**Background**

We make crop-protection equipment and sell it through farm dealers. Their customers have wet, steep or small fields where a tractor sprayer can't go. They need a crop-spraying quadcopter that one farmer can carry to the field on a pickup and run all day on a few batteries.

**Goals**

- Carry 30 kg (30 L) of liquid.
- Spray at least 12 L/min in all, with a droplet size that can be changed in flight without changing the flow.
- Hover for at least 7 minutes at full load and land with a fifth of the charge left.
- Give twice the take-off weight in thrust for short bursts.
- Hold its height over the crop and see obstacles ahead.
- Refuse to take off overloaded, or with anything that folds left unlocked.

**Constraints**

- Ready to fly, blades included: at most 3.0 × 2.6 m. Packed: at most 1.5 × 0.9 m and 0.8 m high. One person packs it by hand, without tools.
- At most 42 kg with battery and empty tank, so that two people can lift it.
- It takes the battery that our dealers already stock and charge: 51.8 V, 30 Ah, 240 A steady, 480 A for 10 s, 11.6 kg. Its body is 224 × 104 × 271 mm, and 268 mm wide over its side lugs. It is lowered in from above onto a plug under its nose.
- It is wetted by pesticide and liquid fertiliser, rained on, and hosed down daily. The tank must come out for cleaning with a hand tool.
- 1,000 craft a year. Parts and assembly may cost €4,500 at most, one battery included. Processes and suppliers are open.

## Design

## What 66 kg in the air asks for

I budget 36.3 kg with battery and empty tank, so take-off is 66.3 kg. Each rotor carries 163 N in hover and 325 N at full thrust. On the longer arm that is 325 N × 0.663 m = 215 N m at the hinge. Equipment must hold at 2 g in any direction; the tank's keepers and the battery's latches have still to be worked out for it. A hard landing at three times the weight puts 490 N on each leg.

## The battery's burst current sizes the rotors

Ideal hover power of a 1,092 mm rotor is 163^1.5 / √(2 × 1.225 × 0.937) = 1.37 kW. At an assumed 65% overall that is 2.1 kW, or 41 A. Twice the thrust takes 2.83 times the power: 116 A each, 464 A for four. With 12 A for pumps, discs and electronics that makes 476 A, against the battery's 480 A. Four 1,000 mm rotors would draw 507 A.

The rotors stand 1,215 mm apart lengthwise and 1,446 mm (rear) and 1,549 mm (front) across. That leaves about 120 mm between the discs on each side.

## Layout

| Choice | Taken | Alternative, and why it loses |
|---|---|---|
| Packing the arms | Hinges tilted 7°: front arms fold up, rear arms down, crossing beside the body | Level hinges, arms side by side: a 104 mm motor more on each side makes it about 0.97 m wide |
| Tank | Hangs between the frame's beams on its shoulders | Wholly under the frame: the 438 mm tank lifts the arms, and the packed height passes 0.85 m |
| Locking an arm | A second pin, 56 mm from the hinge pin | Screwed collar on a 50 mm joint: 215 / 0.05 = 4.3 kN on a thread that depends on a hand's tightening |
| Atomising | Spinning discs | Pressure nozzles: droplet size changes with flow |

The battery stands behind the tank. Flight electronics sit under the front cover, away from the heavy currents under the rear one.

## The arm and its hinge

The arm is a 40 mm carbon tube with a 2 mm wall. At its peg holes, inside the root, the stress is 193 N m / 1,790 mm³ = 108 MPa even if the root's sleeve carried nothing.

An extruded fork holds the cast root by two 8 mm pins. The middles of its ears are 44 mm apart, so each pin takes 215 / 0.044 / 2 = 2.4 kN at each ear. The 6.9 mm from ear to lug bends the pin to about 340 MPa, which hardened steel bears. A squeezed buffer takes up the pins' play. A proximity switch with 2 mm range sees the lock pin's tip at 1.4 mm, only when it is home. A pin pushed home in the empty fork of a folded arm would fool that switch alone, so a Hall switch on the upper ear looks through the aluminium for a magnet in the arm's own lug. The pin can go in beside the arm's eye only when the eye stands 18 mm off. The magnet, half as far from the hinge, is then 9 mm off: its field at the switch falls from about 30 mT to 3, and the switch closes at 15.

In the frame, the cross beams take most of the arm's moment: 325 N × 0.619 m = 201 N m, or 50 MPa at their weakest drilled section.

## Motor and propeller

The outrunner drives the propeller directly. At an estimated 2,600 rpm, hover needs about 6.9 N m against 7.5 rated; full thrust needs 13.8 against a peak of 14. The controller gives 80 A steady and 150 A peak. Of the two 6001 bearings, the lower takes the 325 N thrust and the upper floats on a wave spring.

At full thrust, about 3,680 rpm, a blade pulls 0.21 kg × 0.21 m × 385² = 6.5 kN. On a bolt held only from below, that would give about 1,250 MPa, so a bar ties the bolts' upper ends. The moulded eye carries the pull on 22 × 14.3 mm, at 21 MPa before bending and notches; its fatigue life must be worked out and proved by spinning before release. The blades fold on these bolts.

## From tank to disc

Two pumps give 7.5 L/min each at 1.5 bar. At 6 L/min the 5 mm spout costs ½ × 1,000 × 5.1² = 0.13 bar, and the anti-drip valve opens at 0.3 bar. Four load cells under the tank's shoulders weigh the liquid. The tank holds an estimated 38 L to the brim, so the flight controller enforces the 30 kg.

## Standing on the ground

Two bent 20 × 1.5 mm tubes form the legs and skids. The 490 N case gives about 150 MPa at the knee and, even if the cross tubes carried nothing, 180 MPa at the socket's bolt hole. Cross tubes tie the legs; the front one carries the obstacle and terrain radars.

## Making 1,000 a year

| Pieces | Material | Process, and what it asks |
|---|---|---|
| Beams | 6063-T6 | Stock box section, sawn and drilled; rivet nuts in the thin walls |
| Corner blocks, hinge forks | 6061-T6 | Extruded and sawn; one section over the full length |
| Arm roots, leg sockets, bell caps, spray housings | A380 | Die-cast with draft, then bored or drilled |
| Motor bases, clips, T-clamps, guides | PA6-GF30 | Moulded; even walls and ribs |
| Blades | PA6-GF30, brass bush | Moulded in two shots, so that the 14.3 mm root doesn't sink; eight laid-up carbon blades would take too much of the €4,500 |
| Covers; trays | ASA; PA6-GF30 V0 | Moulded |
| Tank | HDPE, 4 mm | Rotomoulded; openings cut afterwards, necks welded on |
| Motor foot; shaft; rotor ring | 6061-T6; stainless 303; S235 | Turned |
| Blade clamp, blade bar | 6061-T6 | Laser-cut and drilled |
| Pump plate, radar bracket | 5052-H32 | Laser-cut, one bend |
| Landing tubes | 6061-T6 | Bent in the T4 temper, then aged |

Bought: carbon tubes, stators and magnets, bearings, controllers, pumps, flow meter, spray motors, radars, electronics, pins and screws.

## Wires and hoses through a folding joint

Two 5.5 mm power wires and a CAN lead share one 13 mm sheath through the hinge. Three coils inside the tube give slack and draw it back. The 10 mm hoses run under the side beams and along the rear arms, then loop down to the heads. The power board is potted, and plugs are sealed, except the battery's, whose socket drains.

## Assembly and service

Beams and blocks are bonded and screwed first, then forks, trays, legs and pumps. Arms are built complete and pinned on. Covers, tank, blades and battery follow. To take the tank out, undo two M6 screws and the hose's union nut. Lifting the battery out isolates the craft.

## Check against the brief

- **30 kg of liquid:** the tank holds it. Hover torque takes 6.9 of the rated 7.5 N m, too close for an estimated speed; torque, winding heat and lift are to be measured on a stand.
- **12 L/min:** 15 L/min by the pumps' rating; to be tested with hoses.
- **Droplet size:** set by disc speed; to be tested.
- **7 minutes:** 24 Ah / 176 A = 8.2 min; to be tested.
- **All day on a few batteries:** not shown; the number needed follows from the dealers' charging time, still to be asked.
- **Twice the weight in thrust:** to be tested on a full battery, and missed once its voltage under load is below 51.8 × 476 / 480 = 51.4 V. Current and torque each have only about 1% in hand, and one kilogram over the mass budget would use it up. The flight controller caps the burst at 480 A and 10 s, lest the battery cut out in the air; so weight must come off until a part-used battery can give the burst.
- **Height and obstacles:** to be tested.
- **Interlocks:** load cells weigh the liquid, and each arm has one switch for its lock pin and one for the open arm itself. Take-off needs them all; the refusal itself is to be tested. The blades have no lock, since rotation straightens them; whether the buyer lets that stand for a lock is an open question.
- **Size ready to fly:** met, 2.64 × 2.31 m of 3.0 × 2.6 m.
- **Packed size:** met, about 1.3 × 0.76 × 0.7 m of 1.5 × 0.9 × 0.8 m.
- **Packing by hand:** pull pins and spring clips need no tools; the force on the clips is to be tested.
- **42 kg:** met on the budget of 36.3 kg, with 5.7 kg in hand.
- **Battery; tank removal:** met. The 224 × 104 mm body drops between guides 225 mm apart in a 114 mm bay, and its 268 mm lugs come to rest on the guides' tops; the tank's screws take a hex key.
- **Chemicals and hosing:** to be tested. The motors are open, so their windings are varnished and their 6001 bearings have rubber seals. Ammonium fertilisers corrode brass, so the blades' bushes must become stainless steel.
- **€4,500:** not costed; parts, assembly and one battery have still to be priced. Moulded blades instead of laid-up carbon, a rotomoulded tank, and one block and one fork for all four corners serve it.

Weak spots still open: nothing but washer friction holds the folded blades, so they need a strap for the road. The motor could overspeed the blades unloaded, so the controller is set to stay below the estimated 4,500 rpm flutter limit, which has yet to be confirmed on a guarded rig. 
Not accepted: the spray stalks' own frequency, about 83 Hz in rigid sockets, drops in plastic ones toward the rotors' 61 turns a second at full thrust. The two blades pass over the arm 87 times a second in hover, 64 with an empty tank and 123 at full thrust, so any flight could shake a head off. Before release, the stalks and their sockets must be stiffened until they ring well above 123 Hz in a test, at a little more weight. The discs, at up to 15,000 rpm, can still strike that note, so the flight controller skips the disc speeds near it, as the test finds them.

The model doesn't yet have the stiffer stalks and sockets, the lower weight, the stainless bushes or the blades' strap. The stalk tube's size has still to be worked out, and with it how far the plastic socket and the pan above it give.

design.py (build123d, millimetres) builds the pieces and their assembly, and ends with product, the parts list, where each made piece names the folder of its shop programs. Its other words: bodies: what moves as one, the first standing still; joins: how the copies of a body hold; joints: a tree, each at 0 in the pose drawn; stops: copies that meet at the end of a range; followers: pushed along until they touch; cables: drawn only; order: each copy with the way it comes from, and how far; show: about six seconds of the product at work; limbs: a latch, tab or flap that bends as part of its piece; carries: the load of its use; yearly: how many are made in a year; spec: the ratings, loads, sizes and flows of such a product; drives: what moves each axis; tools: tool points with their payload; balances: it walks, flies, swims or balances. Part 1 of 4:

FILE: design.py
"""Folding four-rotor crop sprayer, 30 litres. The nose is +y, the battery end -y."""
import functools
import math

from build123d import *


UP = (Align.CENTER, Align.CENTER, Align.MIN)
DOWN = (Align.CENTER, Align.CENTER, Align.MAX)
FAR = 1000
DRAFT = 1
CLEAR = {3: 3.4, 4: 4.5, 5: 5.5, 6: 6.6}
PITCH = {3: 0.5, 4: 0.7, 5: 0.8, 6: 1.0}
PILOT = {2.9: 2.3, 4.2: 3.3}  # for thread-forming screws
LEAD_IN = 0.5

# Frame. A corner is where the centre lines of two beams cross.
DECK_Z = 447  # centre of the beams and arms above the floor
CORNER_X, CORNER_Y = 155.5, 265
BEAM_H, BEAM_W, BEAM_WALL, BEAM_R = 55, 25, 2.5, 2
BEAM_SETBACK = 26
SIDE_BEAM_L = 2 * (CORNER_Y - BEAM_SETBACK)
CROSS_BEAM_L = 2 * (CORNER_X - BEAM_SETBACK)
BLOCK_H = BEAM_H - 2 * BEAM_WALL - 0.3  # slides into the beams
TONGUE_L, TONGUE_T, TONGUE_LEAD = 50, 8, 1.5  # bonded to the beam's outer wall as well as screwed
SIDE_SCREWS = [(36, 0), (66, -15), (66, 15)]  # M6, from the corner along the beam, and up
CROSS_SCREWS = [(u, z) for u in (34, 68) for z in (-15, 15)]  # M6; these joints take most of an arm's moment
STAY_U, STAY_Z = 51, 15  # M4 for the trays' gussets
BLOCK_FACE, BLOCK_FACE_W = 22, 62
BLOCK_PORTS = [(-14, 23), (23, -14)]  # M5 for the leg below and the cover above
PORT_DEPTH = 9.5
WIRE_HOLE, WIRE_SLEEVE_L, WIRE_SLEEVE_WALL = 22, 22, 1.2
GROMMETS = [(64, -10), (-64, -10), (46, 10), (-46, 10)]  # in the cross beams
GROMMET_D, GROMMET_BORE = 20, 15
NUT_D, NUT_HEAD, NUT_L, NUT_THREAD = 6, 7, 8.7, 4.5  # M4 rivet nuts in the beams' walls
KEEPER_NUT_D, KEEPER_NUT_HEAD, KEEPER_NUT_L, KEEPER_NUT_THREAD = 9, 10, 13.9, 6.5  # M6 rivet nuts
TRAY_SCREWS_X = (-72, -24, 24, 72)
COVER_SCREWS_X = (-55, 55)
SOCKET_SCREWS = [(-26, -8), (26, -8)]
PLATE_SCREWS = [(-40, -10), (0, 10), (40, -10)]

# Arms and their hinges
ARM_ANGLE = 30
REAR_ARM, FRONT_ARM = 655, 715  # from the corner to the rotor
HINGE_OUT = 52  # from the corner to the line of the two pins
HINGE_TILT = 7  # the front arms fold upward and the rear arms downward
REAR_FOLD, FRONT_FOLD = 120, 123
PIN_D, PIN_Y = 8, 28  # one pin is the hinge, the other locks it
PIN_GRIP, PIN_HOLE = 50, PIN_D + 0.03  # of both pins
FORK_H, FORK_GAP, FORK_BACK, EAR_R = PIN_GRIP - 0.6, 38.7, 10, 10
FORK_W = 2 * (PIN_Y + EAR_R)
FORK_REAR = HINGE_OUT - BLOCK_FACE
FORK_SCREWS = [(y, z) for y in (-17, 17) for z in (-11.5, 11.5)]
DOWELS, DOWEL_D, DOWEL_L = [(-26, 0), (26, 0)], 4, 12  # they set the fork upright on the block
DOWEL_SEAT = DOWEL_D - 0.02  # pressed into the block
FORK_THREAD = 12
BUFFER_AT, BUFFER_D, BUFFER_H, BUFFER_STEM = (PIN_Y, -12), 9, 5, 5  # squeezed by 0.7 when the lock pin is in, it takes up the play of both pins
OVER_OPEN = 0.5  # a hand presses the arm so far past the lock pin's place
SENSOR_SCREWS, SENSOR_DROP, SENSOR_T = [(0, -9), (0, 9)], 10, 6  # under the fork, where only the tip of a pin that is right home reaches it
SENSOR_LEAD_X, SENSOR_LEAD_HOLE = -13, 5
ARM_SENSOR_H, ARM_MAGNET_D, ARM_MAGNET_T = 10, 8, 3  # on the fork's upper ear, through which it feels the magnet in the open arm's lug
BUSH_D, BUSH_L, BUSH_FLANGE, BUSH_LIP = 10, 7.5, 15, 1
KNUCKLE_PLAY = 0.4  # between the fork's ears, which stay as extruded
KNUCKLE_D, KNUCKLE_H = 28, FORK_GAP - 2 * BUSH_LIP - KNUCKLE_PLAY
LUG_T, LUG_REACH, LUG_BACK = 6, 46, -7
SLEEVE_D, SLEEVE_FLATS, SLEEVE_FROM, SLEEVE_TO = 50, 48.4, 24, 85
MOUTH_X, MOUTH_D, MOUTH_L = 10, 30, 4  # the loom crosses an open bay between the lugs, where nothing closes on it
TUBE_D, TUBE_WALL, TUBE_FROM = 40, 2, 25
TUBE_SEAT = TUBE_D + 0.2  # with room for the epoxy
TUBE_BOLT_X, TUBE_BOLT_HOLE = 68, 5.1  # two short screws whose tips peg the tube, and leave its bore free
TUBE_END = 14  # beyond the rotor's axis
TIES_X, HOSE_D, HOSE_DROP = (124, 380), 10, 35
LOOM_D = 13  # two power wires and the CAN lead in one springy sheath
SLACK_FROM, SLACK_R, SLACK_PITCH, SLACK_TURNS = 90, 11, 100, 3  # it is set to a helix, gives 60 mm to the hinge and draws them back

# Motor base, about the rotor's axis
BASE_WALL, BASE_SPLIT, BASE_TOP = 3, 0.5, 30
BASE_D, BASE_W, BASE_TAIL, BASE_TIP = 86, 56, -165, 46
PAN_D, PAN_DEPTH, PAN_TAIL_DEPTH, PAN_SLOPE = 86, 42, 26, 16
SADDLES_X = (-132, -62, -18, 7.5)
RIB_T = 2.4
BASE_EARS = [(x, s * 32) for x in (-148, -62) for s in (-1, 1)]
EAR_D, EAR_H, PAN_EAR_H = 11, 16, 12
SIDE_RIBS_X, SIDE_RIB_H = (-126, -105, -84), 3
MOTOR_BOLTS = [(x, y) for x in (-18, 18) for y in (-28, 28)]  # through both halves, either side of the tube
COLUMN_D, COLUMN_SEAT, COLUMN_WELL = 13, -17, 15.6
BASE_SQUEEZE = 0.3  # the halves are drawn just touching the tube, and the motor's bolts close them so much further
LIMITER_D, LIMITER_BORE, LIMITER_L = 8, 5.5, BASE_TOP - COLUMN_SEAT - BASE_SQUEEZE  # sleeves take the bolts' preload once the halves grip the tube
VENTS, VENT_BORE = [(0, -31.5), (0, 31.5)], 11  # through pan, deck and motor foot
PILOT_RING_D, PILOT_RING_H = 27.7, 2.5  # centres the motor's foot
PEG_X, PEG_D = -146, 6  # keys the pan on the tube
WIRE_SLOT_X, WIRE_SLOT_L, WIRE_SLOT_W = -100, 50, 24
COLLAR_WALL, COLLAR_END = 2, 13  # lines the tube's slot, and keys the base on the tube
ESC_X, ESC_L, ESC_W, ESC_H, ESC_EAR = -112, 104, 52, 26, 3
ESC_SCREWS = [(ESC_X + x, y) for x in (-44, 44) for y in (-19, 19)]
POLE_SOCKETS, POLE_PLUG_D = [(WIRE_SLOT_X - 14, 0), (WIRE_SLOT_X - 2, 0)], 10  # under the controller; these plugs pass through every grommet
SIGNAL_SOCKETS, SIGNAL_PLUG_D = [(WIRE_SLOT_X + 9, 4.5), (WIRE_SLOT_X + 9, -4.5)], 7  # for CAN and the nozzle
JACK_DEPTH, JACK_GRIP = 9, 14
LENS_D, LENS_L, LENS_WALL, LENS_RIM = 34, 20, 2, 39
LED_X, LED_W, LED_H, LED_T, LED_LEAD = 36, 38, 34, 1.6, (-11, 0)

# Motor, heights above the arm's axis
MOTOR_D, RING_WALL, RING_Z = 104, 2, (41, 74)
FOOT_D, FOOT_T = 80, 7
HUB_D, HUB_SHOULDER, HUB_TOP = 40, 46, 74
STATOR_SEAT, STATOR_GRIP = HUB_D + 0.04, (47, 62)  # tight and knurled between the two bearings' seats, so that it closes neither
HUB_RELIEF = HUB_D - 0.4
STATOR_D, STATOR_Z, SLOTS, POLES = 94, (43, 69), 36, 42
COIL_ENDS = 3.5
MAGNET_T = 2.5
SHAFT_D, BEARING_D, BEARING_W, BEARING_LAND = 12, 28, 8, 17.1  # 6001
BEARING_SEAT, FLOATING_SEAT = BEARING_D - 0.02, BEARING_D + 0.02  # N7 below, where the thrust goes, and G7 above
PRELOAD_H, PRELOAD_BORE = 1.5, 23  # the wave spring under the upper bearing, as fitted
BEARINGS_Z = (36, HUB_TOP - BEARING_W)
SPACER_D, SPACER_BORE, SPACER_L = 16, SHAFT_D + 0.2, BEARINGS_Z[1] - BEARINGS_Z[0] - BEARING_W
SHAFT_HEAD_D, SHAFT_HEAD_H, SHAFT_TAP = 16, 3, 12
BELL_TOP, BELL_T, BELL_DISC, BELL_VANES = 85, 3, 92, 18
BELL_SPIGOT, BELL_RIM = 3.5, 3
BELL_SPIGOT_D = MOTOR_D - 2 * RING_WALL + 0.09  # knurled, and pressed into the rotor ring
BELL_BORE = SHAFT_D - 0.04  # pressed on the shaft
CLAMP_PCD = 30

# Propeller
PROP_D, PIVOT_R = 1092, 38
CLAMP_T, BAR_T, CLAMP_END, CLAMP_MIDDLE = 12, 5, 26, 42
ROOT_D, ROOT_T, SHIM_T = 36, 14.3, 1
GATE_FLAT = 0.4  # behind the root and the core's eye, where the gate is cut off flush
BOLT_L, BOLT_SUNK, BOLT_SEAT = 25, 3, PIN_D + 0.05  # the shoulder stands in the clamp, so that the thread takes no shear
EYE_D, EYE_BORE = 14, PIN_HOLE  # a brass bush, moulded in
BLADE_Z = BELL_TOP + CLAMP_T + SHIM_T
BAR_Z = BLADE_Z + ROOT_T + SHIM_T
# Along the blade, leading edge, trailing edge, height of the middle, pitch angle, thickness. It is solid, and stiff enough in torsion not to flutter below 4500 rpm.
BLADE_ROWS = [(6, 16, -16, ROOT_T / 2, 0, 13.4), (24, 17, -21, 6, 5, 12.4), (45, 22, -34, 5.5, 15, 11.5), (75, 28, -48, 5.5, 18, 10), (120, 29, -49, 6, 15, 9), (200, 26, -42, 9, 11, 7.5),
              (300, 21, -33, 12, 9, 5.6), (400, 16, -25, 15, 7, 4.5), (470, 11, -20, 17, 6, 3.2), (PROP_D / 2 - PIVOT_R, 2, -17, 18, 5, 2)]
BLADE_EDGE, BLADE_CAMBER = 0.9, 0.04
# The thick inner part is moulded in two shots, so that neither sinks or has voids. The first is a core: at each of the inner rows, from and to which share of the chord, and its thickness
CORE_ROWS = [(0.1, 0.88, 5.2), (0.08, 0.86, 5), (0.07, 0.82, 4.6), (0.06, 0.78, 3.6), (0.06, 0.74, 3), (0.08, 0.68, 2.4), (0.2, 0.5, 1.6)]
CORE_EYE_D, CORE_EYE_T = 28, 5.2
CORE_PIPS, PIP_D = (4, 5), 4  # the rows at which pips on both faces centre it in the second mould
BLADE_SWING = (-121, 146)  # an anticlockwise blade folds back to the clamp, and ahead to its twin's root
ROTOR_ANGLES = (-38, 36, 38, 96)

# Spray heads, heights below the arm's axis
STALK_X, STALK_D, STALK_WALL, STALK_TOP, STALK_END = -9, 16, 1.5, -46, -246
LEAD_D, LEAD_EXIT, LEAD_TIE_Z, LEAD_ENTRY = 3, 23, -98, 13.5
MOUNT_D, MOUNT_H, MOUNT_PCD = 42, 22, 30
MOUNT_BOLT_Z, LID_BOLT_Z = -71, -236
SOCKET_D = 22
HEAD_D, HEAD_TOP, HEAD_END, HEAD_WALL = 36, -249, -286, 2
HEAD_EAR, FEED_X, FEED_BORE = 20.5, -23, 5
VALVE_THREAD, VALVE_PITCH, VALVE_TAP = 10, 1, 8
SKIRT_D, SKIRT_FROM, SKIRT_END = 58, -281, -293
LID_TAP = 8
VALVE_D, VALVE_L = 15, 40
FEED_END, SPOUT_X, SPOUT_END, SPOUT_W, SPOUT_SLOPE = -287.5, -12, -294.5, 8.5, 16  # the channel turns in under the motor
SPRAY_MOTOR_D, SPRAY_MOTOR_L, SPRAY_MOTOR_PCD = 30, 34, 19
DISC_D, DISC_Z, DISC_RIBS = 56, -301, 24

# Landing gear
LEG_D, LEG_WALL, LEG_BEND_R = 20, 1.5, 50
LEG_SPLAY = 10.5
LEG_TOP = (4.5, 4.5)  # from the corner
PAD_D, PAD_L, PAD_Y, PAD_BORE = 34, 48, 208, LEG_D - 0.5
KNEE_Z, HEEL_Y, TOE_Y, ARCH_Y, ARCH_Z = 135, 288, 158, 90, 104
LEG_SOCKET_L, LEG_SOCKET_D, LEG_FLANGE_T, LEG_SUNK, LEG_BOLT = 50, 27, 7, 8, 34
LEG_SEAT = LEG_D + 0.25  # with room for the powder coat
CROSS_TUBE_D, CROSS_TUBE_WALL, CROSS_TUBE_Z = 16, 1.5, 186
TEE_REACH, TEE_HALF, TEE_WALL, TEE_SPLIT, TEE_WEB, TEE_BOSS = 48, 27, 3.5, 0.4, 4, 12
TEE_SCREWS = [(-21, 16), (-16.5, -16), (17.5, 3)]
TEE_PEG_X, TEE_PEG_D, TEE_PEG_HOLE = 36, 5, 5.2  # pins the cross tube, which aims the radar, against turning and pulling out

# Covers and trays, about the middle of a cross beam with +y outward
COVER_WALL, COVER_R, COVER_DRAFT = 2.5, 7, 1.5
COVER_PLAN = [(112, 122), (153, 104), (168, 58), (168, -30)]
COVER_BOTTOM, COVER_STEP, COVER_STEP_Y = -46, 29, 57
REAR_TOP, FRONT_TOP = 50, 78
BAY_X, BAY_Y = 144, -11
NOTCH_W, NOTCH_SLOPE = 140, 8
LEDGE_Y, LEDGE_W, LEDGE_TOP = 74, 44, 48  # across the notch
COAMING_H = 4  # round the opening for the battery's plug
GROOVE_X, GROOVE_W = 104, 7
WELL_D = 11.5
PORT_W, PORT_H, PORT_Z = 40, 24, -17
DOME_X, DOME_Y, DOME_D, DOME_H = 104, 24, 40, 13  # over the antennas
CAMERA_Z, CAMERA_SCREWS = 13, 44
CAMERA_HOLES = [(-CAMERA_SCREWS / 2, CLEAR[3] + 0.2), (0, 10), (CAMERA_SCREWS / 2, CLEAR[3] + 0.2)]
TRAY_PLAN = [(111, 118.5), (150, 101), (163, 61), (128, 40), (128, -10)]
TRAY_BOTTOM, TRAY_WALL = -49, 2.5
TRAY_HOLES = [(-24, 24), (24, 24)]  # for leads at the front, drains at the rear
WHIPS, WHIP_L = [(-135, 85), (135, 85)], 110  # the radio's antennas at the front, drains at the rear
GUSSET_X, GUSSET_T, GUSSET_PAD = CORNER_X - STAY_U + 8, 3.4, 3  # they brace the tray against the beam's face
TUB_GAP, TUB_TOP, POTTING_TOP = 1.5, -29.5, -31  # round the board
TUB_DRAINS = [(-24, 100), (24, 100)]  # taped shut while the power board is potted
BOARD_L, BOARD_W, BOARD_T, BOARD_Y, BOARD_Z = 200, 66, 3.2, 74, -38
BOARD_SCREWS = [(x, BOARD_Y + y) for x in (-94, 94) for y in (-27, 27)]
DECK_SCREWS = [*BOARD_SCREWS, *[(x, BOARD_Y + y) for x in (-39, 39) for y in (-27, 27)]]
MODULES = {"flight": (0, 62, 46, 18), "radio": (-66, 34, 40, 20), "hub": (66, 34, 40, 14)}  # x, length, width, height
MODULE_EAR = 5
POWER_PLUGS = [(x, 10) for x in (-74, -44, 44, 74)]  # a pair for each arm on the board
PLUG_H, PLUG_PITCH, PLUG_PIN, LEAD_HOLE = 34, 14, 6.2, 8  # the last for the 6.7 mm strands of 4 AWG battery leads
BATTERY_LEADS, HUB_LEAD, PUMP_LEADS = (12, 5), (-85, -8), [(70, -8), (-70, -8)]  # on the board
LEAD_LAND, TAILS = 16, 1.5  # the pad of a battery lead, and how far leads stand out under the board
FUSE_FROM_LEAD, CAPACITORS, CAPACITOR_D = (-2.5, -12), [(-53, -16), (53, -16)], 12.5

# Tank and battery, in the product's own coordinates
TANK_WALL, TANK_R, SHOULDER_R, TANK_LEAN, TANK_WAIST = 4, 22, 8, 8, 410
BILGE_Z, TANK_KNEE, TANK_TOE, CROWN_X = 225, 270, 151, 152  # the sloped wall stays 7 mm off the pumps' screws
TANK_X, TANK_REAR, TANK_FRONT, TANK_BOTTOM, TANK_TOP = 140, -138, 243, 150, 588
SHOULDER_X, SHOULDER_Z = 166, 482
KEEPER_Y, KEEPER_L = -20, 35  # an M6 screw through each side beam
CHOCKS_Y, CHOCK_H, CHOCK_WALL = (-145, 222), 12, 2.5  # they stand 1.5 mm off the belly's four corners
POCKET_D, POCKET_DEEP, POCKET_SLOPE, POCKET_RISE = 21, 9, 10, 4  # its tip stands free in the tank's flank, and lets the tank lift 2.5 mm
PANELS_Y, PANEL_W, PANEL_Z, PANEL_DEEP = (-17, 142), 88, (252, 350), 7
PANEL_SLOPE = 35
GRIP_Y, GRIP_W, GRIP_TOP, GRIP_DEEP = 13, 144, 522, 4
FILLER_AT, FILLER_TILT, FILLER_D, FILLER_HOLE, FILLER_H = (-88, 84), 17, 100, 82, 39
VENT_AT, VENT_D, VENT_HOLE, VENT_H = (103, 59), 50, 38, 28
OUTLET_Y, OUTLET_BORE = 82, 14
LID_WALL, LID_SKIRT, LID_H, NECK_WALL = 3, 3.5, 18, 5
LID_PITCH, LID_THREAD, LID_PLAY = 5, 14, 0.4
GASKET_T, GASKET_GAP, BREATHER_D = 2, 1.6, 8
RELIEF_D, RELIEF_PCD, UMBRELLA_D = 2.5, 14.5, 20  # the holes through which the breather lets pressure out
CELLS_Y, CELL_X, CELL_SCREW, CELL_EAR = (-95, 120), 152, 14, 3
HOSE_CLIP_REACH, HOSE_CLIP_T = 13, 2.6
BATTERY_W, BATTERY_T, BATTERY_Y, BATTERY_Z = 224, 104, -195, (228, 499)
RAIL_W, RAIL_H, GUIDE_L, GUIDE_SCREW = 24, 6, 76, 27
GUIDE_FLARE, GUIDE_RAMP = 5, 30  # the lead-in for the rails
GAUGE_AT, GAUGE_W, GAUGE_H, SEAM_X = (-38, 128), 56, 28, 96  # on the battery's back
PLUG_Y = 26  # from the rear cross beam
PLUG_L, PLUG_W, PLUG_END, FUNNEL = 44, 12, 6, 4  # two blades, and signal pins between them
STUD_Z, STUD_BOOT = 12, 14  # for the lugs of the leads to the board

# Arm clips: along the beam, then the folded tube's centre out from the beam's face and up
CLIP_W, CLIP_WALL, CLIP_FOOT, CLIP_SCREW, CLIP_PLATE = 16, 4, 4.5, 14, 42
CLIP_SCREWS = [(y, z) for y in (-CLIP_SCREW, CLIP_SCREW) for z in (-CLIP_SCREW, CLIP_SCREW)]
CLIP_JAW, CLIP_SKEW = 40.6, 11  # waisted, as the tube crosses it aslant; the outer jaw presses on it by 0.4
CLIP_BARB, CLIP_PATH = 4, -6  # the outer jaw's barb, and the slope of the tube's way out
UPPER_CLIP, LOWER_CLIP = (-133, 60, 73), (145, 81, 73)

# Pumps and radar
PLATE_T, PLATE_W, PLATE_KNEE, PLATE_ANGLE, PLATE_FOOT, PLATE_BEND_R = 3, 200, 262, 38, 105, 4
PUMP_AT, PUMP_D, PUMP_RISE, PUMP_FROM, PUMP_L = 76, 46, 26, 28, 84
PUMP_SCREWS = [(82, PUMP_AT + y) for y in (-22, 22)]
PUMP_SOCKETS = (100, 88)  # for power and CAN
METER_Z, METER_W, METER_H, METER_T = 315, 84, 56, 26
METER_SCREWS = [(x, METER_Z + z) for x in (-34, 34) for z in (-34, 34)]
RADAR_REACH, RADAR_LEAN, RADAR_RISE, RADAR_W, RADAR_H, RADAR_T, RADAR_BOLTS, RADAR_HEEL = 66, 14, 92, 70, 62, 18, 40, 10
SADDLE_T = 2
SOUNDER_Y, SOUNDER_W, SOUNDER_L, SOUNDER_H = 42, 56, 40, 24  # the terrain radar, which looks straight down from the bracket's foot
SOUNDER_SCREWS = [(-14, 32), (14, 32)]


def tan(degrees):
    return math.tan(math.radians(degrees))


def cos(degrees):
    return math.cos(math.radians(degrees))


def sin(degrees):
    return math.sin(math.radians(degrees))


def both_sides(half):
    """A closed outline from its right half."""
    return [*half, *[(-x, y) for x, y in reversed(half)]]


def anticlockwise(points):
    turn = sum(a[0] * b[1] - a[1] * b[0] for a, b in zip(points, [*points[1:], points[0]]))
    return list(points) if turn > 0 else list(points)[::-1]


def outline(points, radius=0, inset=0, plane=Plane.XY):
    """A polygon with rounded corners, as a sketch on a plane."""
    with BuildSketch(plane) as sketch:
        Polygon(*anticlockwise(points), align=None)
        if inset:
            offset(amount=-inset, kind=Kind.INTERSECTION)
        if radius:
            fillet(sketch.vertices(), radius)
    return sketch.sketch


def half_section(*points):
    """The half section (radius, height) of a round piece, to revolve about Z."""
    return outline(points, plane=Plane.XZ)


def boss(d, height, draft=DRAFT, mode=Mode.ADD):
    """A drafted post, or with mode the hole of a core pin, d across at its root; a negative height points down."""
    tip = d / 2 - abs(height) * tan(draft)
    if height > 0:
        Cone(d / 2, tip, height, align=UP, mode=mode)
    else:
        Cone(tip, d / 2, -height, align=DOWN, mode=mode)


def bore(d, depth):
    """A plain hole from the current places, along their -z."""
    Cylinder(d / 2, depth, align=DOWN, mode=Mode.SUBTRACT)


def through(d, length=FAR):
    Cylinder(d / 2, length, mode=Mode.SUBTRACT)


def slab(length, width, height, radius=0, draft=DRAFT, at=(0, 0, 0)):
    """A drafted block that stands on, or hangs from, the point at."""
    with BuildPart() as block:
        with BuildSketch(Plane(at)):
            RectangleRounded(length, width, radius) if radius else Rectangle(length, width)
        extrude(amount=height, taper=draft)
    return block.part


def faceted(side, front, plan, radius, inset=0, draft=0, floor=0):
    """A convex body from its side (y, z), front (x, z) and plan (x, y) outlines, with all edges rounded, less inset all round."""
    with BuildPart() as body:
        extrude(outline(side, inset=radius, plane=Plane.YZ), FAR, both=True)
        extrude(outline(front, inset=radius, plane=Plane.XZ), FAR, both=True, mode=Mode.INTERSECT)
        extrude(outline(plan, inset=radius, plane=Plane.XY.offset(floor)), max(z for _, z in side) - floor, taper=draft, mode=Mode.INTERSECT)
        offset(amount=radius - inset, kind=Kind.ARC)
    return body.part


# ---------------------------------------------------------------- frame

def beam_blank(length):
    """Box section along X."""
    with BuildPart() as beam:
        with BuildSketch(Plane.YZ):
            RectangleRounded(BEAM_W, BEAM_H, BEAM_R)
            Rectangle(BEAM_W - 2 * BEAM_WALL, BEAM_H - 2 * BEAM_WALL, mode=Mode.SUBTRACT)
        extrude(amount=length / 2, both=True)
    return beam.part


def side_beam_holes():
    """(place, inward direction, diameter); the beam lies along X with its outer face at +Y, and is turned over for the other side."""
    outer, inner = BEAM_W / 2, -BEAM_W / 2
    holes = [((s * (CORNER_Y - u), outer, z), (0, -1, 0), CLEAR[6]) for s in (-1, 1) for u, z in SIDE_SCREWS]
    holes += [((clip[0] + y, outer, z), (0, -1, 0), NUT_D) for clip in (UPPER_CLIP, LOWER_CLIP) for y, z in CLIP_SCREWS]
    holes += [((y, inner, 0), (0, 1, 0), NUT_D) for y in (BATTERY_Y - GUIDE_SCREW, BATTERY_Y + GUIDE_SCREW, *CHOCKS_Y)]
    holes += [((KEEPER_Y, outer, 0), (0, -1, 0), KEEPER_NUT_D), ((KEEPER_Y, inner, 0), (0, 1, 0), CLEAR[6])]
    # The middle one of each three takes a load cell's lead on top, and drains the beam below.
    holes += [((y + s * CELL_SCREW, CELL_X - CORNER_X, up * BEAM_H / 2), (0, 0, -up), NUT_D) for y in CELLS_Y for s in (-1, 0, 1) for up in (-1, 1)]
    return holes


def cross_beam_holes():
    outer, inner = BEAM_W / 2, -BEAM_W / 2
    holes = [((s * (CORNER_X - u), outer, z), (0, -1, 0), CLEAR[6]) for s in (-1, 1) for u, z in CROSS_SCREWS]
    holes += [((s * (CORNER_X - STAY_U), outer, STAY_Z), (0, -1, 0), CLEAR[4]) for s in (-1, 1)]
    holes += [((x, outer, z), (0, -1, 0), GROMMET_D) for x, z in GROMMETS]
    holes += [((x, outer, z), (0, -1, 0), NUT_D) for x, z in SOCKET_SCREWS]
    holes += [((x, inner, z), (0, 1, 0), NUT_D) for x, z in PLATE_SCREWS]
    holes += [((x, 0, -BEAM_H / 2), (0, 0, 1), NUT_D) for x in TRAY_SCREWS_X]
    holes += [((x, 0, BEAM_H / 2), (0, 0, -1), NUT_D) for x in COVER_SCREWS_X]
    return holes


NUT_HEADS = {NUT_D: NUT_HEAD, KEEPER_NUT_D: KEEPER_NUT_HEAD}


def drilled_beam(length, holes):
    with BuildPart() as beam:
        add(beam_blank(length))
        for at, inward, d in holes:
            with Locations(Plane(at, z_dir=-Vector(inward))):
                CounterSinkHole(d / 2, NUT_HEADS[d] / 2, BEAM_WALL + 0.5, 90) if d in NUT_HEADS else bore(d, BEAM_WALL + 0.5)
    return beam.part


def make_side_beam():
    return drilled_beam(SIDE_BEAM_L, side_beam_holes())


def make_cross_beam():
    return drilled_beam(CROSS_BEAM_L, cross_beam_holes())


def block_outline():
    """The corner's extruded section: a tongue for each beam, and the face that carries the fork."""
    out, skin, end = BEAM_W / 2, BEAM_W / 2 - BEAM_WALL, -BEAM_SETBACK - TONGUE_L
    back = skin - TONGUE_T
    face = [(BLOCK_FACE * cos(ARM_ANGLE) - t * sin(ARM_ANGLE), BLOCK_FACE * sin(ARM_ANGLE) + t * cos(ARM_ANGLE)) for t in (-BLOCK_FACE_W / 2, BLOCK_FACE_W / 2)]
    tongue = [(back - 3, back), (-BEAM_SETBACK, back), (end + 1, back), (end, back + 1), (end, skin - 1), (end + 1, skin), (-BEAM_SETBACK, skin), (-BEAM_SETBACK, out + 4)]
    side = [(v, u) for u, v in tongue]
    return [side[0], *side[2:], (26, -23), *face, (-18, 31), *tongue[:1:-1], tongue[0]]


def block_face():
    """The face for the fork, looking out along the arm."""
    way = Vector(cos(ARM_ANGLE), sin(ARM_ANGLE), 0)
    return Plane(way * BLOCK_FACE, x_dir=Vector(0, 0, 1).cross(way), z_dir=way)


def tongue_holes():
    """(place, thread) on the tongues' outer faces; the block is turned over for two of the corners."""
    skin = BEAM_W / 2 - BEAM_WALL
    cross = [*[(u, z, 6) for u, z in CROSS_SCREWS], *[(STAY_U, s * STAY_Z, 4) for s in (-1, 1)]]
    return [*[(Plane((skin, -u, z), z_dir=(1, 0, 0)), 6) for u, z in SIDE_SCREWS], *[(Plane((-u, skin, z), z_dir=(0, 1, 0)), d) for u, z, d in cross]]


def make_corner_block():
    end, top = -BEAM_SETBACK - TONGUE_L, BLOCK_H / 2
    with BuildPart() as block:
        extrude(outline(block_outline()), top, both=True)
        for plane in (Plane.XZ, Plane.YZ):
            for up in (-1, 1):
                extrude(outline([(end, up * top), (end + TONGUE_LEAD, up * top), (end, up * (top - TONGUE_LEAD))], plane=plane), BEAM_W, both=True, mode=Mode.SUBTRACT)
        with Locations(block_face()):
            CounterSinkHole(WIRE_HOLE / 2, WIRE_HOLE / 2 + LEAD_IN, 2 * BLOCK_FACE, 90)
            with Locations(*FORK_SCREWS):
                bore(6, FORK_THREAD)
            with Locations(*DOWELS):
                bore(DOWEL_SEAT, DOWEL_L / 2)
        for at, d in tongue_holes():
            with Locations(at):
                bore(d, TONGUE_T)
        with Locations(*[Plane((u, v, up * top), z_dir=(0, 0, up)) for u, v in BLOCK_PORTS for up in (-1, 1)]):
            bore(5, PORT_DEPTH)
    return block.part


# ---------------------------------------------------------------- arm hinge, about the middle of its two pins, the arm along +X

PIN_FRAME = Rot(0, HINGE_TILT, 0)


def fork_outline():
    """The fork's extruded section (x, z): an upright back and two tilted ears, with a lead-in for the lugs."""
    on_back = lambda x, level: (x, level / cos(HINGE_TILT) - x * tan(HINGE_TILT))
    on_ear = lambda x, level: (x * cos(HINGE_TILT) + level * sin(HINGE_TILT), level * cos(HINGE_TILT) - x * sin(HINGE_TILT))
    inner, out, gap = FORK_BACK - FORK_REAR, FORK_H / 2, FORK_GAP / 2
    ear = lambda s: [on_back(-FORK_REAR, s * out), on_ear(EAR_R, s * out), on_ear(EAR_R, s * (gap + 1)), on_ear(EAR_R - 2, s * gap), on_back(inner, s * gap)]
    return [*ear(-1), *reversed(ear(1))]


FORK_EARS = [PIN_FRAME * turn * Pos(0, 0, FORK_H / 2) for turn in (Location(), Rot(180, 0, 0))]  # their outer faces


def make_hinge_fork():
    """One fork serves all four corners, so it has the buffer's hole on both sides; each ear carries a switch."""
    with BuildPart() as fork:
        extrude(outline(fork_outline(), plane=Plane.XZ), FORK_W / 2, both=True)
        with BuildSketch(Plane(PIN_FRAME)):
            with Locations((EAR_R - FORK_W / 2, 0)):
                RectangleRounded(FORK_W, FORK_W, EAR_R)
        extrude(amount=FORK_H, both=True, mode=Mode.INTERSECT)
        with Locations(*FORK_EARS):
            with Locations((0, PIN_Y), (0, -PIN_Y)):
                CounterSinkHole(PIN_HOLE / 2, PIN_D / 2 + LEAD_IN, FORK_H / 2, 90)
            with Locations(*SENSOR_SCREWS):
                bore(3, FORK_H / 2)
            with Locations((SENSOR_LEAD_X, 0)):
                CounterSinkHole(SENSOR_LEAD_HOLE / 2, SENSOR_LEAD_HOLE / 2 + LEAD_IN, FORK_H / 2, 90)
        with Locations(Plane.YZ.offset(FORK_BACK - FORK_REAR)):
            CounterSinkHole(WIRE_HOLE / 2, WIRE_HOLE / 2 + LEAD_IN, FORK_BACK, 90)
            with Locations(*FORK_SCREWS):
                bore(CLEAR[6], FORK_BACK)
            with Locations(*DOWELS):
                bore(DOWEL_D + 0.02, FORK_BACK)
            with Locations(*[(s * BUFFER_AT[0], BUFFER_AT[1]) for s in (-1, 1)]):
                bore(BUFFER_STEM, FORK_BACK)
    return fork.part


def lug_plan():
    """Two eyes on a plate that runs out along the sleeve."""
    eye = lambda angle: (KNUCKLE_D / 2 * cos(angle), PIN_Y + KNUCKLE_D / 2 * sin(angle))
    half = [(LUG_BACK, 12), eye(210), (0, PIN_Y), eye(56), (LUG_REACH, 14)]
    with BuildSketch(Plane(PIN_FRAME)) as plan:
        Polygon(*anticlockwise([*half, (LUG_REACH + 0.5, 0), *[(x, -y) for x, y in reversed(half)]]), align=None)
        with Locations((0, PIN_Y), (0, -PIN_Y)):
            Circle(KNUCKLE_D / 2)
    return plan.sketch


def arm_root_casting():
    """As cast: the tube's seat and the mouth are cored under size, and the two lugs have no holes."""
    seat, mouth = TUBE_SEAT / 2, WIRE_HOLE / 2
    depth = SLEEVE_TO - TUBE_FROM
    tip, outer = PIN_Y + KNUCKLE_D / 2 + 1, KNUCKLE_H / 2 + 0.05
    rise = tip * tan(DRAFT)
    with BuildPart() as lugs:
        extrude(lug_plan(), FORK_H, both=True)
        across = Plane(PIN_FRAME * Plane.YZ.location)
        with BuildSketch(across):
            for way in (-1, 1):
                add(outline([(y, way * z) for y, z in ((0, outer + rise), (tip, outer), (tip, outer - LUG_T), (0, outer - LUG_T - rise), (-tip, outer - LUG_T), (-tip, outer))]))
        extrude(amount=FORK_W, both=True, mode=Mode.INTERSECT)
    with BuildPart() as root:
        revolve(outline([(MOUTH_X, 0), (MOUTH_X, mouth - 0.5), (MOUTH_X + 0.4, MOUTH_D / 2), (SLEEVE_FROM, SLEEVE_D / 2), (SLEEVE_TO, SLEEVE_D / 2), (SLEEVE_TO, 0)]), Axis.X)
        flat, edge = SLEEVE_FLATS / 2, SLEEVE_FLATS / 2 - SLEEVE_D * tan(DRAFT)
        extrude(outline([(0, flat), (SLEEVE_D, edge), (SLEEVE_D, -edge), (0, -flat), (-SLEEVE_D, -edge), (-SLEEVE_D, edge)], plane=Plane.YZ), FAR, both=True, mode=Mode.INTERSECT)
        add(lugs.part)
        revolve(outline([(MOUTH_X, 0), (MOUTH_X, mouth - 0.5), (MOUTH_X + MOUTH_L, mouth - 0.3), (MOUTH_X + MOUTH_L + 1, mouth + 3.5), (TUBE_FROM - 4, seat - 2.6), (TUBE_FROM + 0.5, seat - 2.4), (TUBE_FROM + 0.5, seat - 0.4 - depth * tan(DRAFT)),
                         (SLEEVE_TO, seat - 0.4), (SLEEVE_TO, 0)]), Axis.X, mode=Mode.SUBTRACT)
    return root.part


def make_arm_root():
    with BuildPart() as root:
        add(arm_root_casting())
        with Locations(Plane.YZ.offset(SLEEVE_TO)):
            CounterSinkHole(TUBE_SEAT / 2, TUBE_SEAT / 2 + LEAD_IN, SLEEVE_TO - TUBE_FROM, 90)
            bore(WIRE_HOLE, SLEEVE_TO - MOUTH_X)
        with Locations(PIN_FRAME * Pos(0, PIN_Y), PIN_FRAME * Pos(0, -PIN_Y)):
            with Locations(Location(), Rot(180, 0, 0)):
                with Locations((0, 0, KNUCKLE_H / 2)):
                    Cylinder(BUSH_FLANGE / 2 + 0.5, BUSH_LIP, align=UP, mode=Mode.SUBTRACT)
                    CounterSinkHole(BUSH_D / 2, BUSH_D / 2 + LEAD_IN, KNUCKLE_H / 2, 90)
        with Locations(*[PIN_FRAME * turn * Pos(0, 0, KNUCKLE_H / 2 + 1) for turn in (Location(), Rot(180, 0, 0))]):
            bore(ARM_MAGNET_D + 0.1, ARM_MAGNET_T + 1)  # in both lugs, as one root serves all four corners
        with Locations((TUBE_BOLT_X, 0)):
            through(5)
    return root.part


def arm_tube(arm):
    """Rolled carbon tube, cut and drilled by its supplier; x = 0 is the rotor's axis."""
    start = HINGE_OUT + TUBE_FROM - arm
    with BuildPart() as tube:
        with BuildSketch(Plane.YZ.offset(start)):
            Circle(TUBE_D / 2)
            Circle(TUBE_D / 2 - TUBE_WALL, mode=Mode.SUBTRACT)
        extrude(amount=TUBE_END - start)
        with Locations((start - TUBE_FROM + TUBE_BOLT_X, 0)):
            through(TUBE_BOLT_HOLE)
        with Locations((PEG_X, 0)):
            bore(PEG_D, TUBE_D)
        with BuildSketch():
            with Locations((WIRE_SLOT_X, 0)):
                SlotOverall(WIRE_SLOT_L, WIRE_SLOT_W)
        extrude(amount=TUBE_D, mode=Mode.SUBTRACT)
    return tube.part


def make_rear_arm_tube():
    return arm_tube(REAR_ARM)


def make_front_arm_tube():
    return arm_tube(FRONT_ARM)


def clip_bore(up):
    """Half of the room in the jaws, from the waist outward, about the tube's centre."""
    jaw = CLIP_JAW / 2
    barb = math.sqrt(jaw ** 2 - (jaw - CLIP_BARB) ** 2)
    with BuildPart() as room:
        boss(CLIP_JAW, up * CLIP_W, -CLIP_SKEW)
        mouth = [(0, 0), (barb, jaw - CLIP_BARB), (barb + 1.5, jaw - CLIP_BARB), (barb + 22, jaw + 12), (barb + 22, -jaw - 8), (6, -jaw - 8), (6, -jaw), (0, -jaw + 0.1)]
        extrude(outline(mouth, plane=Plane(Rot(0, 0, CLIP_PATH))), up * CLIP_W, taper=-CLIP_SKEW)
    return room.part


def arm_clip(out, up):
    """A stiff jaw and a springy one with a barb, on a braced bracket; x = 0 is the beam's face."""
    jaw = CLIP_JAW / 2
    foot, plate = BEAM_H / 2, CLIP_PLATE / 2
    frame = [(0, 18), (out - 8, up - jaw - 1), (out - jaw - 1, up + 2), (0, foot + 14)]
    with BuildPart() as clip:
        for way in (-1, 1):
            extrude(outline([(0, 0), (CLIP_FOOT, 0), (CLIP_FOOT, foot + 14), (0, foot + 14)]), way * CLIP_W / 2, taper=0.5)
            extrude(outline([(-1, -plate), (CLIP_FOOT, -plate), (CLIP_FOOT, plate), (-1, plate)]), way * plate, taper=0.5)
            extrude(outline(frame), way * CLIP_W / 2, taper=0.5)
            extrude(outline(frame, 0.8, CLIP_WALL - 0.6), way * CLIP_W, taper=-0.5, mode=Mode.SUBTRACT)
            with Locations((out, up)):
                boss(CLIP_JAW + 2 * CLIP_WALL, way * CLIP_W / 2, 0.5)
                add(clip_bore(way), mode=Mode.SUBTRACT)
        split(bisect_by=Plane.YZ, keep=Keep.TOP)
        with Locations(*[Plane((CLIP_FOOT, y, z), z_dir=(1, 0, 0)) for y, z in CLIP_SCREWS]):
            bore(CLEAR[4], CLIP_FOOT)
    return clip.part


def make_upper_clip():
    return arm_clip(*UPPER_CLIP[1:])


def make_lower_clip():
    return arm_clip(*LOWER_CLIP[1:])


# ---------------------------------------------------------------- motor base, about the rotor's axis

def base_body(inset=0):
    """The upper half's outside, or with inset what lies so far inside it."""
    height = BASE_TOP - BASE_SPLIT - inset
    with BuildPart() as body:
        with Locations((0, 0, BASE_SPLIT)):
            boss(BASE_D - 2 * inset, height, 2)
        add(slab(BASE_TIP - BASE_TAIL - 2 * inset, BASE_W - 2 * inset, height, 7 - inset, at=((BASE_TIP + BASE_TAIL) / 2, 0, BASE_SPLIT)))
    return body.part


def pan_body(inset=0):
    with BuildPart() as body:
        add(slab(BASE_TIP - BASE_TAIL - 2 * inset, BASE_W - 2 * inset, inset + BASE_SPLIT - PAN_TAIL_DEPTH, 7 - inset, at=((BASE_TIP + BASE_TAIL) / 2, 0, -BASE_SPLIT)))
        keel = PAN_TAIL_DEPTH - inset
        with BuildSketch(Plane.YZ):
            with Locations((0, -keel)):
                RectangleRounded(BASE_W - 2 * inset + 1, FAR, 20 - inset, align=(Align.CENTER, Align.MIN))
        extrude(amount=FAR, both=True, mode=Mode.INTERSECT)
        depth = PAN_DEPTH - BASE_SPLIT - inset
        with Locations((0, 0, -BASE_SPLIT)):
            boss(PAN_D - 2 * inset / cos(PAN_SLOPE), -depth, PAN_SLOPE)
    return body.part


def base_ears(way, height):
    """Lugs for the tail's screws, which grow out of the wall over their whole height, and the ribs between them."""
    with BuildPart() as ears:
        with BuildSketch(Plane.XY.offset(way * BASE_SPLIT)):
            for x, y in BASE_EARS[::2]:
                with Locations((x, 0)):
                    SlotCenterToCenter(2 * abs(y), EAR_D, rotation=90)
            with Locations(*[(x, 0) for x in SIDE_RIBS_X]):
                Rectangle(RIB_T, BASE_W + 2 * SIDE_RIB_H)
        extrude(amount=way * height, taper=DRAFT)
    return ears.part


def pan_wells(inset=0):
    """Recesses for the heads of the motor's bolts."""
    with BuildPart() as wells:
        with Locations(*[(x, y, COLUMN_SEAT + inset) for x, y in MOTOR_BOLTS]):
            boss(COLUMN_WELL + 2 * inset, -PAN_DEPTH, -DRAFT)
    return wells.part


def columns(z, height):
    """Round the motor's bolts; each runs out into the wall."""
    with BuildPart() as posts:
        with BuildSketch(Plane.XY.offset(z)):
            for x, y in MOTOR_BOLTS:
                with Locations(Pos(x, y) * Rot(0, 0, math.degrees(math.atan2(y, x)))):
                    Circle(COLUMN_D / 2)
                    Rectangle(COLUMN_D, 0.6 * COLUMN_D, align=(Align.MIN, Align.CENTER))
        extrude(amount=height, taper=-0.5)
    return posts.part


def wire_collar(inset=0):
    with BuildPart() as collar:
        with BuildSketch(Plane((WIRE_SLOT_X, 0, BASE_TOP))):
            SlotOverall(WIRE_SLOT_L - 2 * inset, WIRE_SLOT_W - 2 * inset)
        extrude(amount=COLLAR_END - BASE_TOP, taper=0.5)
    return collar.part


def base_ribs(way):
    """Saddles for the tube, the wall that it ends on, and the slot of the light's board."""
    rim = way * BASE_SPLIT
    with BuildPart() as ribs:
        depth = way * (PAN_DEPTH if way < 0 else BASE_TOP)
        for x in (*SADDLES_X, TUBE_END + RIB_T / 2, LED_X - RIB_T / 2, LED_X + LED_T + 0.2 + RIB_T / 2):
            add(slab(RIB_T, 2 * BASE_D, depth, draft=-0.5, at=(x, 0, rim)))
        for y in (-1, 0, 1):
            add(slab(LED_T + RIB_T, RIB_T, depth, draft=-0.5, at=(LED_X + LED_T / 2, y * (LED_W + RIB_T) / 2, rim)))
    return ribs.part


def tube_way():
    """What the tube, the wires, the light's board and its lens take out of both halves."""
    play = 0.3 + BASE_SQUEEZE
    tube, lens, flange = TUBE_D / 2, (LENS_D + play) / 2, (LENS_RIM + play) / 2
    rim = BASE_TIP - BASE_WALL - 0.6
    with BuildPart() as way:
        revolve(outline([(BASE_TAIL - 5, 0), (BASE_TAIL - 5, tube), (TUBE_END, tube), (TUBE_END, tube - 4),
                         (rim - LENS_WALL - 0.1, tube - 4), (rim - LENS_WALL - 0.1, flange), (rim + 0.1, flange), (rim + 0.1, lens), (BASE_TIP + 5, lens), (BASE_TIP + 5, 0)]), Axis.X)
        for up in (-1, 1):
            add(slab(LED_T + 0.5, LED_W + 0.6, up * (LED_H + play) / 2, draft=0.5, at=(LED_X + 0.1 + LED_T / 2, 0, 0)))
    return way.part


def make_motor_base():
    deck = BASE_TOP - BASE_WALL
    with BuildPart() as base:
        add(base_body())
        add(base_ears(1, EAR_H))
        add(base_body(BASE_WALL), mode=Mode.SUBTRACT)
        add(base_ribs(1) & base_body(BASE_WALL / 2))
        with Locations(*[(x, y, deck) for x, y in ESC_SCREWS]):
            boss(7, -6)
        add(columns(BASE_SPLIT, deck) & base_body(BASE_WALL / 2))
        add(tube_way(), mode=Mode.SUBTRACT)
        add(wire_collar())
        add(wire_collar(COLLAR_WALL), mode=Mode.SUBTRACT)
        with Locations((0, 0, BASE_TOP)):
            boss(PILOT_RING_D, PILOT_RING_H, 3)
            boss(PILOT_RING_D - 2 * RIB_T, PILOT_RING_H, -3, Mode.SUBTRACT)
            with Locations(*MOTOR_BOLTS):
                boss(LIMITER_D + 0.2, -BASE_TOP, -0.5, Mode.SUBTRACT)
            with Locations(*VENTS):
                bore(VENT_BORE, BASE_WALL)
        with Locations(*[(x, y, BASE_SPLIT) for x, y in BASE_EARS]):
            boss(PILOT[4.2] + 0.2, EAR_H - 2, 0.5, Mode.SUBTRACT)
        with Locations(*[(x, y, BASE_TOP) for x, y in ESC_SCREWS]):
            boss(PILOT[2.9] + 0.1, -8, 0.5, Mode.SUBTRACT)
    return base.part


def make_base_pan():
    with BuildPart() as pan:
        add(pan_body())
        add(base_ears(-1, PAN_EAR_H))
        add(pan_body(BASE_WALL) - pan_wells(RIB_T), mode=Mode.SUBTRACT)
        add(base_ribs(-1) & pan_body(BASE_WALL / 2))
        with Locations(*[(x, y, -BASE_SPLIT) for x, y in MOTOR_BOLTS]):
            boss(COLUMN_D, COLUMN_SEAT + BASE_SPLIT, -0.5)
            boss(LIMITER_D + 0.5, COLUMN_SEAT, 0.5, Mode.SUBTRACT)
        add(pan_wells(), mode=Mode.SUBTRACT)
        add(tube_way(), mode=Mode.SUBTRACT)
        with Locations((PEG_X, 0, BASE_WALL - PAN_TAIL_DEPTH - 0.5)):
            boss(PEG_D, PAN_TAIL_DEPTH - BASE_WALL - TUBE_D / 2 + TUBE_WALL + 1)
        with Locations(*[(x, y, -PAN_EAR_H - BASE_SPLIT) for x, y in BASE_EARS]):
            boss(CLEAR[4], PAN_EAR_H, -0.5, Mode.SUBTRACT)
        with Locations(*[(x, y, -BASE_SPLIT) for x, y in VENTS]):
            boss(VENT_BORE - 2, -PAN_DEPTH, DRAFT, Mode.SUBTRACT)
        with Locations((LEAD_EXIT, 0, -PAN_DEPTH)):
            through(SIGNAL_PLUG_D + 1, 2 * BASE_WALL)  # for the spray head's lead and its plug; a drain on the front arms
        with Locations((STALK_X, 0, -PAN_DEPTH)):
            with PolarLocations(MOUNT_PCD / 2, 2, 90):
                through(CLEAR[4], 2 * BASE_WALL)
    return pan.part


def make_motor_sleeve():
    with BuildPart() as sleeve:
        Cylinder(LIMITER_D / 2, LIMITER_L, align=UP)
        through(LIMITER_BORE)
    return sleeve.part


def make_lens():
    """A dome along +Z with a flange that the base's halves shut in."""
    r = LENS_D / 2
    with BuildPart() as lens:
        with BuildSketch(Plane.XZ) as half:
            Polygon((0, 0), (r, 0), (r - LENS_L * tan(2), LENS_L), (0, LENS_L), align=None)
            fillet(half.vertices().group_by(Axis.Y)[-1].sort_by(Axis.X)[-1], 12)
        revolve()
        Cylinder(LENS_RIM / 2, LENS_WALL, align=UP)
        with BuildSketch(Plane.XZ) as room:
            Polygon((0, 0), (r - LENS_WALL, 0), (r - LENS_WALL - (LENS_L - LENS_WALL) * tan(2), LENS_L - LENS_WALL), (0, LENS_L - LENS_WALL), align=None)
            fillet(room.vertices().group_by(Axis.Y)[-1].sort_by(Axis.X)[-1], 12 - LENS_WALL)
        revolve(mode=Mode.SUBTRACT)
    return lens.part


def make_light_board():
    with BuildPart() as board:
        with BuildSketch():
            RectangleRounded(LED_H, LED_W, 2)
        extrude(amount=LED_T)
    return board.part


# ---------------------------------------------------------------- motor and propeller

def make_motor_foot():
    flange, lower, upper = BASE_TOP + FOOT_T, BEARINGS_Z[0] + BEARING_W, BEARINGS_Z[1] - PRELOAD_H
    fixed, floating, hub, relief = BEARING_SEAT / 2, FLOATING_SEAT / 2, STATOR_SEAT / 2, HUB_RELIEF / 2
    land, (low, high) = BEARING_D / 2 - 1.5, STATOR_GRIP
    with BuildPart() as foot:
        revolve(half_section((fixed + 0.5, BASE_TOP), (FOOT_D / 2 - 0.5, BASE_TOP), (FOOT_D / 2, BASE_TOP + 0.5), (FOOT_D / 2, flange), (HUB_SHOULDER / 2, flange), (HUB_SHOULDER / 2, low), (hub, low),
                             (hub, high), (relief, high + 1), (relief, HUB_TOP - 0.5), (relief - 0.5, HUB_TOP), (floating + 0.5, HUB_TOP), (floating, HUB_TOP - 0.5), (floating, upper),
                             (land, upper), (land, lower), (fixed, lower), (fixed, BASE_TOP + 0.5)))
        with Locations((0, 0, flange)):
            with Locations(*MOTOR_BOLTS):
                bore(5, FOOT_T)
            with Locations(*VENTS):
                bore(VENT_BORE, FOOT_T)
    return foot.part


def make_stator():
    """Laminations on a spoked carrier, with a coil on each tooth."""
    low, high = STATOR_Z
    with BuildPart() as stator:
        with BuildSketch(Plane.XY.offset(low)):
            Circle(STATOR_D / 2)
            with PolarLocations(STATOR_D / 2 - 5, SLOTS, 180 / SLOTS):
                Rectangle(12, 1.2, mode=Mode.SUBTRACT)
            with PolarLocations(30, 8):
                Circle(4, mode=Mode.SUBTRACT)
            Circle(HUB_D / 2, mode=Mode.SUBTRACT)
        extrude(amount=high - low)
        with Locations((0, 0, STATOR_GRIP[0])):
            bore(HUB_SHOULDER + 2, high - low)
        with Locations((0, 0, (low + high) / 2)):
            with PolarLocations(STATOR_D / 2 - 7, SLOTS):
                Box(9, 4.8, high - low + 2 * COIL_ENDS)
    return stator.part


def make_magnets():
    """Bonded in a thin cage that spaces them, and pushed up to the cap's spigot."""
    outer = MOTOR_D / 2 - RING_WALL
    with BuildPart() as magnets:
        with BuildSketch(Plane.XY.offset(STATOR_Z[0] - 1)):
            Circle(outer - 0.03)
            Circle(outer - MAGNET_T, mode=Mode.SUBTRACT)
            with PolarLocations(outer - MAGNET_T, POLES):
                Rectangle(3.6, 1.2, mode=Mode.SUBTRACT)
        extrude(amount=RING_Z[1] - BELL_SPIGOT - STATOR_Z[0] + 1)
    return magnets.part


def make_rotor_ring():
    outer, inner = MOTOR_D / 2, MOTOR_D / 2 - RING_WALL
    low, high = RING_Z
    with BuildPart() as ring:
        revolve(half_section((inner, low + 0.5), (inner + 0.5, low), (outer - 0.5, low), (outer, low + 0.5), (outer, high), (inner + 0.4, high), (inner, high - 0.4)))
    return ring.part


def vane(*levels):
    """A tapered radial blade through levels of (inner radius, outer radius, height, thickness)."""
    with BuildPart() as blade:
        for inner, outer, z, thick in levels:
            with BuildSketch(Plane(((inner + outer) / 2, 0, z))):
                Rectangle(outer - inner, thick)
        loft()
    return blade.part

def bell_casting(stock=0.5):
    """A disc on fan vanes over a rim that carries the rotor ring."""
    rim, spigot = MOTOR_D / 2, BELL_SPIGOT_D / 2 + stock
    seat, under = RING_Z[1], BELL_TOP - BELL_T
    inner = BELL_DISC / 2 + 1.2
    with BuildPart() as bell:
        revolve(half_section((inner + 0.3, seat - BELL_SPIGOT), (spigot, seat - BELL_SPIGOT), (spigot + stock / 5, seat - stock), (rim, seat - stock), (rim - 0.1, seat + BELL_RIM), (inner, seat + BELL_RIM)))
        revolve(half_section((0, HUB_TOP), (BEARING_LAND / 2 - 0.3, HUB_TOP), (11, HUB_TOP + 2), (11.4, under), (BELL_DISC / 2, under), (BELL_DISC / 2 - 0.3, BELL_TOP), (0, BELL_TOP)))
        if stock:
            with Locations((0, 0, HUB_TOP)):
                boss(BEARING_LAND - 0.6, -stock, 5)
        with PolarLocations(0, BELL_VANES, 180 / BELL_VANES):
            add(vane((34, inner + 0.3, seat + 2, 2.3), (30, BELL_DISC / 2 - 0.2, under + 1, 2.6)))
            add(vane((inner + 0.2, rim - 0.6, seat + 2, 2.6), (BELL_DISC / 2 - 0.7, rim - 1.2, BELL_TOP - 0.5, 2.2)))
        with Locations((0, 0, under)):
            with PolarLocations(CLAMP_PCD / 2, 4, 45):
                boss(9.5, -6.5, 3)
        with Locations((0, 0, BELL_TOP)):
            boss(SHAFT_D - 0.8, HUB_TOP - stock - BELL_TOP, 3, Mode.SUBTRACT)
    return bell.part


def make_bell_cap():
    with BuildPart() as bell:
        add(bell_casting(0))
        with Locations((0, 0, BELL_TOP)):
            CounterSinkHole(BELL_BORE / 2, SHAFT_D / 2 + LEAD_IN, BELL_TOP - HUB_TOP + 1, 90)
            with PolarLocations(CLAMP_PCD / 2, 4, 45):
                bore(4, BELL_T + 6.5)
            with PolarLocations(PIVOT_R, 2):
                bore(7, BELL_T)  # for the tips of the blade bolts
    return bell.part


def make_motor_shaft():
    r, end = SHAFT_D / 2, BEARINGS_Z[0] + 0.3
    with BuildPart() as shaft:
        revolve(half_section((0, end), (r - 0.5, end), (r, end + 0.5), (r, BELL_TOP), (SHAFT_HEAD_D / 2, BELL_TOP), (SHAFT_HEAD_D / 2, BELL_TOP + SHAFT_HEAD_H - 0.5), (SHAFT_HEAD_D / 2 - 0.5, BELL_TOP + SHAFT_HEAD_H), (0, BELL_TOP + SHAFT_HEAD_H)))
        with Locations(Plane((0, 0, end), z_dir=(0, 0, -1))):
            bore(5, SHAFT_TAP)
    return shaft.part


def make_bearing_spacer():
    with BuildPart() as spacer:
        Cylinder(SPACER_D / 2, SPACER_L, align=UP)
        through(SPACER_BORE)
    return spacer.part


def make_blade_clamp():
    with BuildPart() as clamp:
        with BuildSketch() as shape:
            SlotCenterToCenter(2 * PIVOT_R, CLAMP_END)
            Circle(CLAMP_MIDDLE / 2)
            fillet([v for v in shape.vertices() if 1 < abs(v.X) < CLAMP_MIDDLE / 2], 8)
        extrude(amount=CLAMP_T)
        through(SHAFT_HEAD_D + 0.25)
        with PolarLocations(CLAMP_PCD / 2, 4, 45):
            through(CLEAR[4])
        with Locations((0, 0, CLAMP_T)):
            with PolarLocations(PIVOT_R, 2):
                CounterBoreHole(3, BOLT_SEAT / 2, BOLT_SUNK)
    return clamp.part


def make_blade_bar():
    with BuildPart() as bar:
        with BuildSketch() as shape:
            Rectangle(2 * PIVOT_R, 14)
            with PolarLocations(PIVOT_R, 2):
                Circle(CLAMP_END / 2 - 1)
            fillet([v for v in shape.vertices() if abs(v.X) < PIVOT_R], 10)
        extrude(amount=BAR_T)
        with PolarLocations(PIVOT_R, 2):
            through(PIN_D + 0.1)
    return bar.part


def blade_line(row, face, core=None):
    """Points from leading to trailing edge on the back (1), the camber line (0) or the underside (-1), of the blade or of its core."""
    x, lead, trail, middle, pitch, thick = row
    first, last, thick = core or (0, 1, thick)
    chord = lead - trail
    points = []
    for step in (0, 0.04, 0.12, 0.3, 0.5, 0.75, 1):
        share, full = first + step * (last - first), 2.6 * math.sqrt(step) * (1 - step)
        camber = 4 * BLADE_CAMBER * chord * share * (1 - share) * min(pitch / 5, 1)
        points.append((x, lead - share * chord, middle + (0.5 - share) * chord * tan(pitch) + camber + face * (BLADE_EDGE + (thick - BLADE_EDGE) * full) / 2))
    return points


def blade_wire(row, core=None):
    back, under = blade_line(row, 1, core), blade_line(row, -1, core)
    return Wire([Edge.make_spline([Vector(p) for p in back]), Edge.make_line(back[-1], under[-1]), Edge.make_spline([Vector(p) for p in under[::-1]]), Edge.make_line(under[0], back[0])])


def root_eye(d, t):
    """A disc about the pivot, drafted both ways from the parting, with a flat behind for the gate."""
    flat = GATE_FLAT - d / 2
    edge = flat + t / 2 * tan(0.5)
    with BuildPart() as eye:
        boss(d, t / 2)
        boss(d, -t / 2)
        extrude(outline([(-d, -t / 2), (edge, -t / 2), (flat, 0), (edge, t / 2), (-d, t / 2)], plane=Plane.XZ), d, both=True, mode=Mode.SUBTRACT)
    return Pos(0, 0, ROOT_T / 2) * eye.part


@functools.cache
def blade_body():
    """The outside of an anticlockwise blade."""
    with BuildPart() as body:
        loft([Face(blade_wire(row)) for row in BLADE_ROWS])
        add(root_eye(ROOT_D, ROOT_T))
    return body.part


@functools.cache
def core_tongue():
    with BuildPart() as tongue:
        loft([Face(blade_wire(row, core)) for row, core in zip(BLADE_ROWS, CORE_ROWS)], ruled=True)
        add(root_eye(CORE_EYE_D, CORE_EYE_T))
    return tongue.part


def core_pips():
    """Longer than the blade is thick; its faces trim them."""
    with BuildPart() as pips:
        with Locations(*[blade_line(BLADE_ROWS[k], 0)[3] for k in CORE_PIPS]):
            boss(PIP_D, ROOT_T / 2)
            boss(PIP_D, -ROOT_T / 2)
    return pips.part


@functools.cache
def make_blade_core_ccw():
    with BuildPart() as core:
        add(core_tongue())
        add(core_pips() & blade_body())
        through(EYE_D)
    return core.part


@functools.cache
def make_blade_ccw():
    with BuildPart() as blade:
        add(blade_body())
        add(core_pips(), mode=Mode.SUBTRACT)
        add(core_tongue(), mode=Mode.SUBTRACT)
        through(EYE_D)
    return blade.part


def other_hand(piece):
    with BuildPart() as twin:
        add(mirror(piece, Plane.XZ, mode=Mode.PRIVATE))
    return twin.part


def make_blade_core_cw():
    return other_hand(make_blade_core_ccw())


def make_blade_cw():
    return other_hand(make_blade_ccw())


def make_blade_bush():
    outer, inner = EYE_D / 2, EYE_BORE / 2
    with BuildPart() as bush:
        revolve(half_section((inner, 0), (outer, 0), (outer, ROOT_T), (inner + LEAD_IN, ROOT_T), (inner, ROOT_T - LEAD_IN)))
    return bush.part
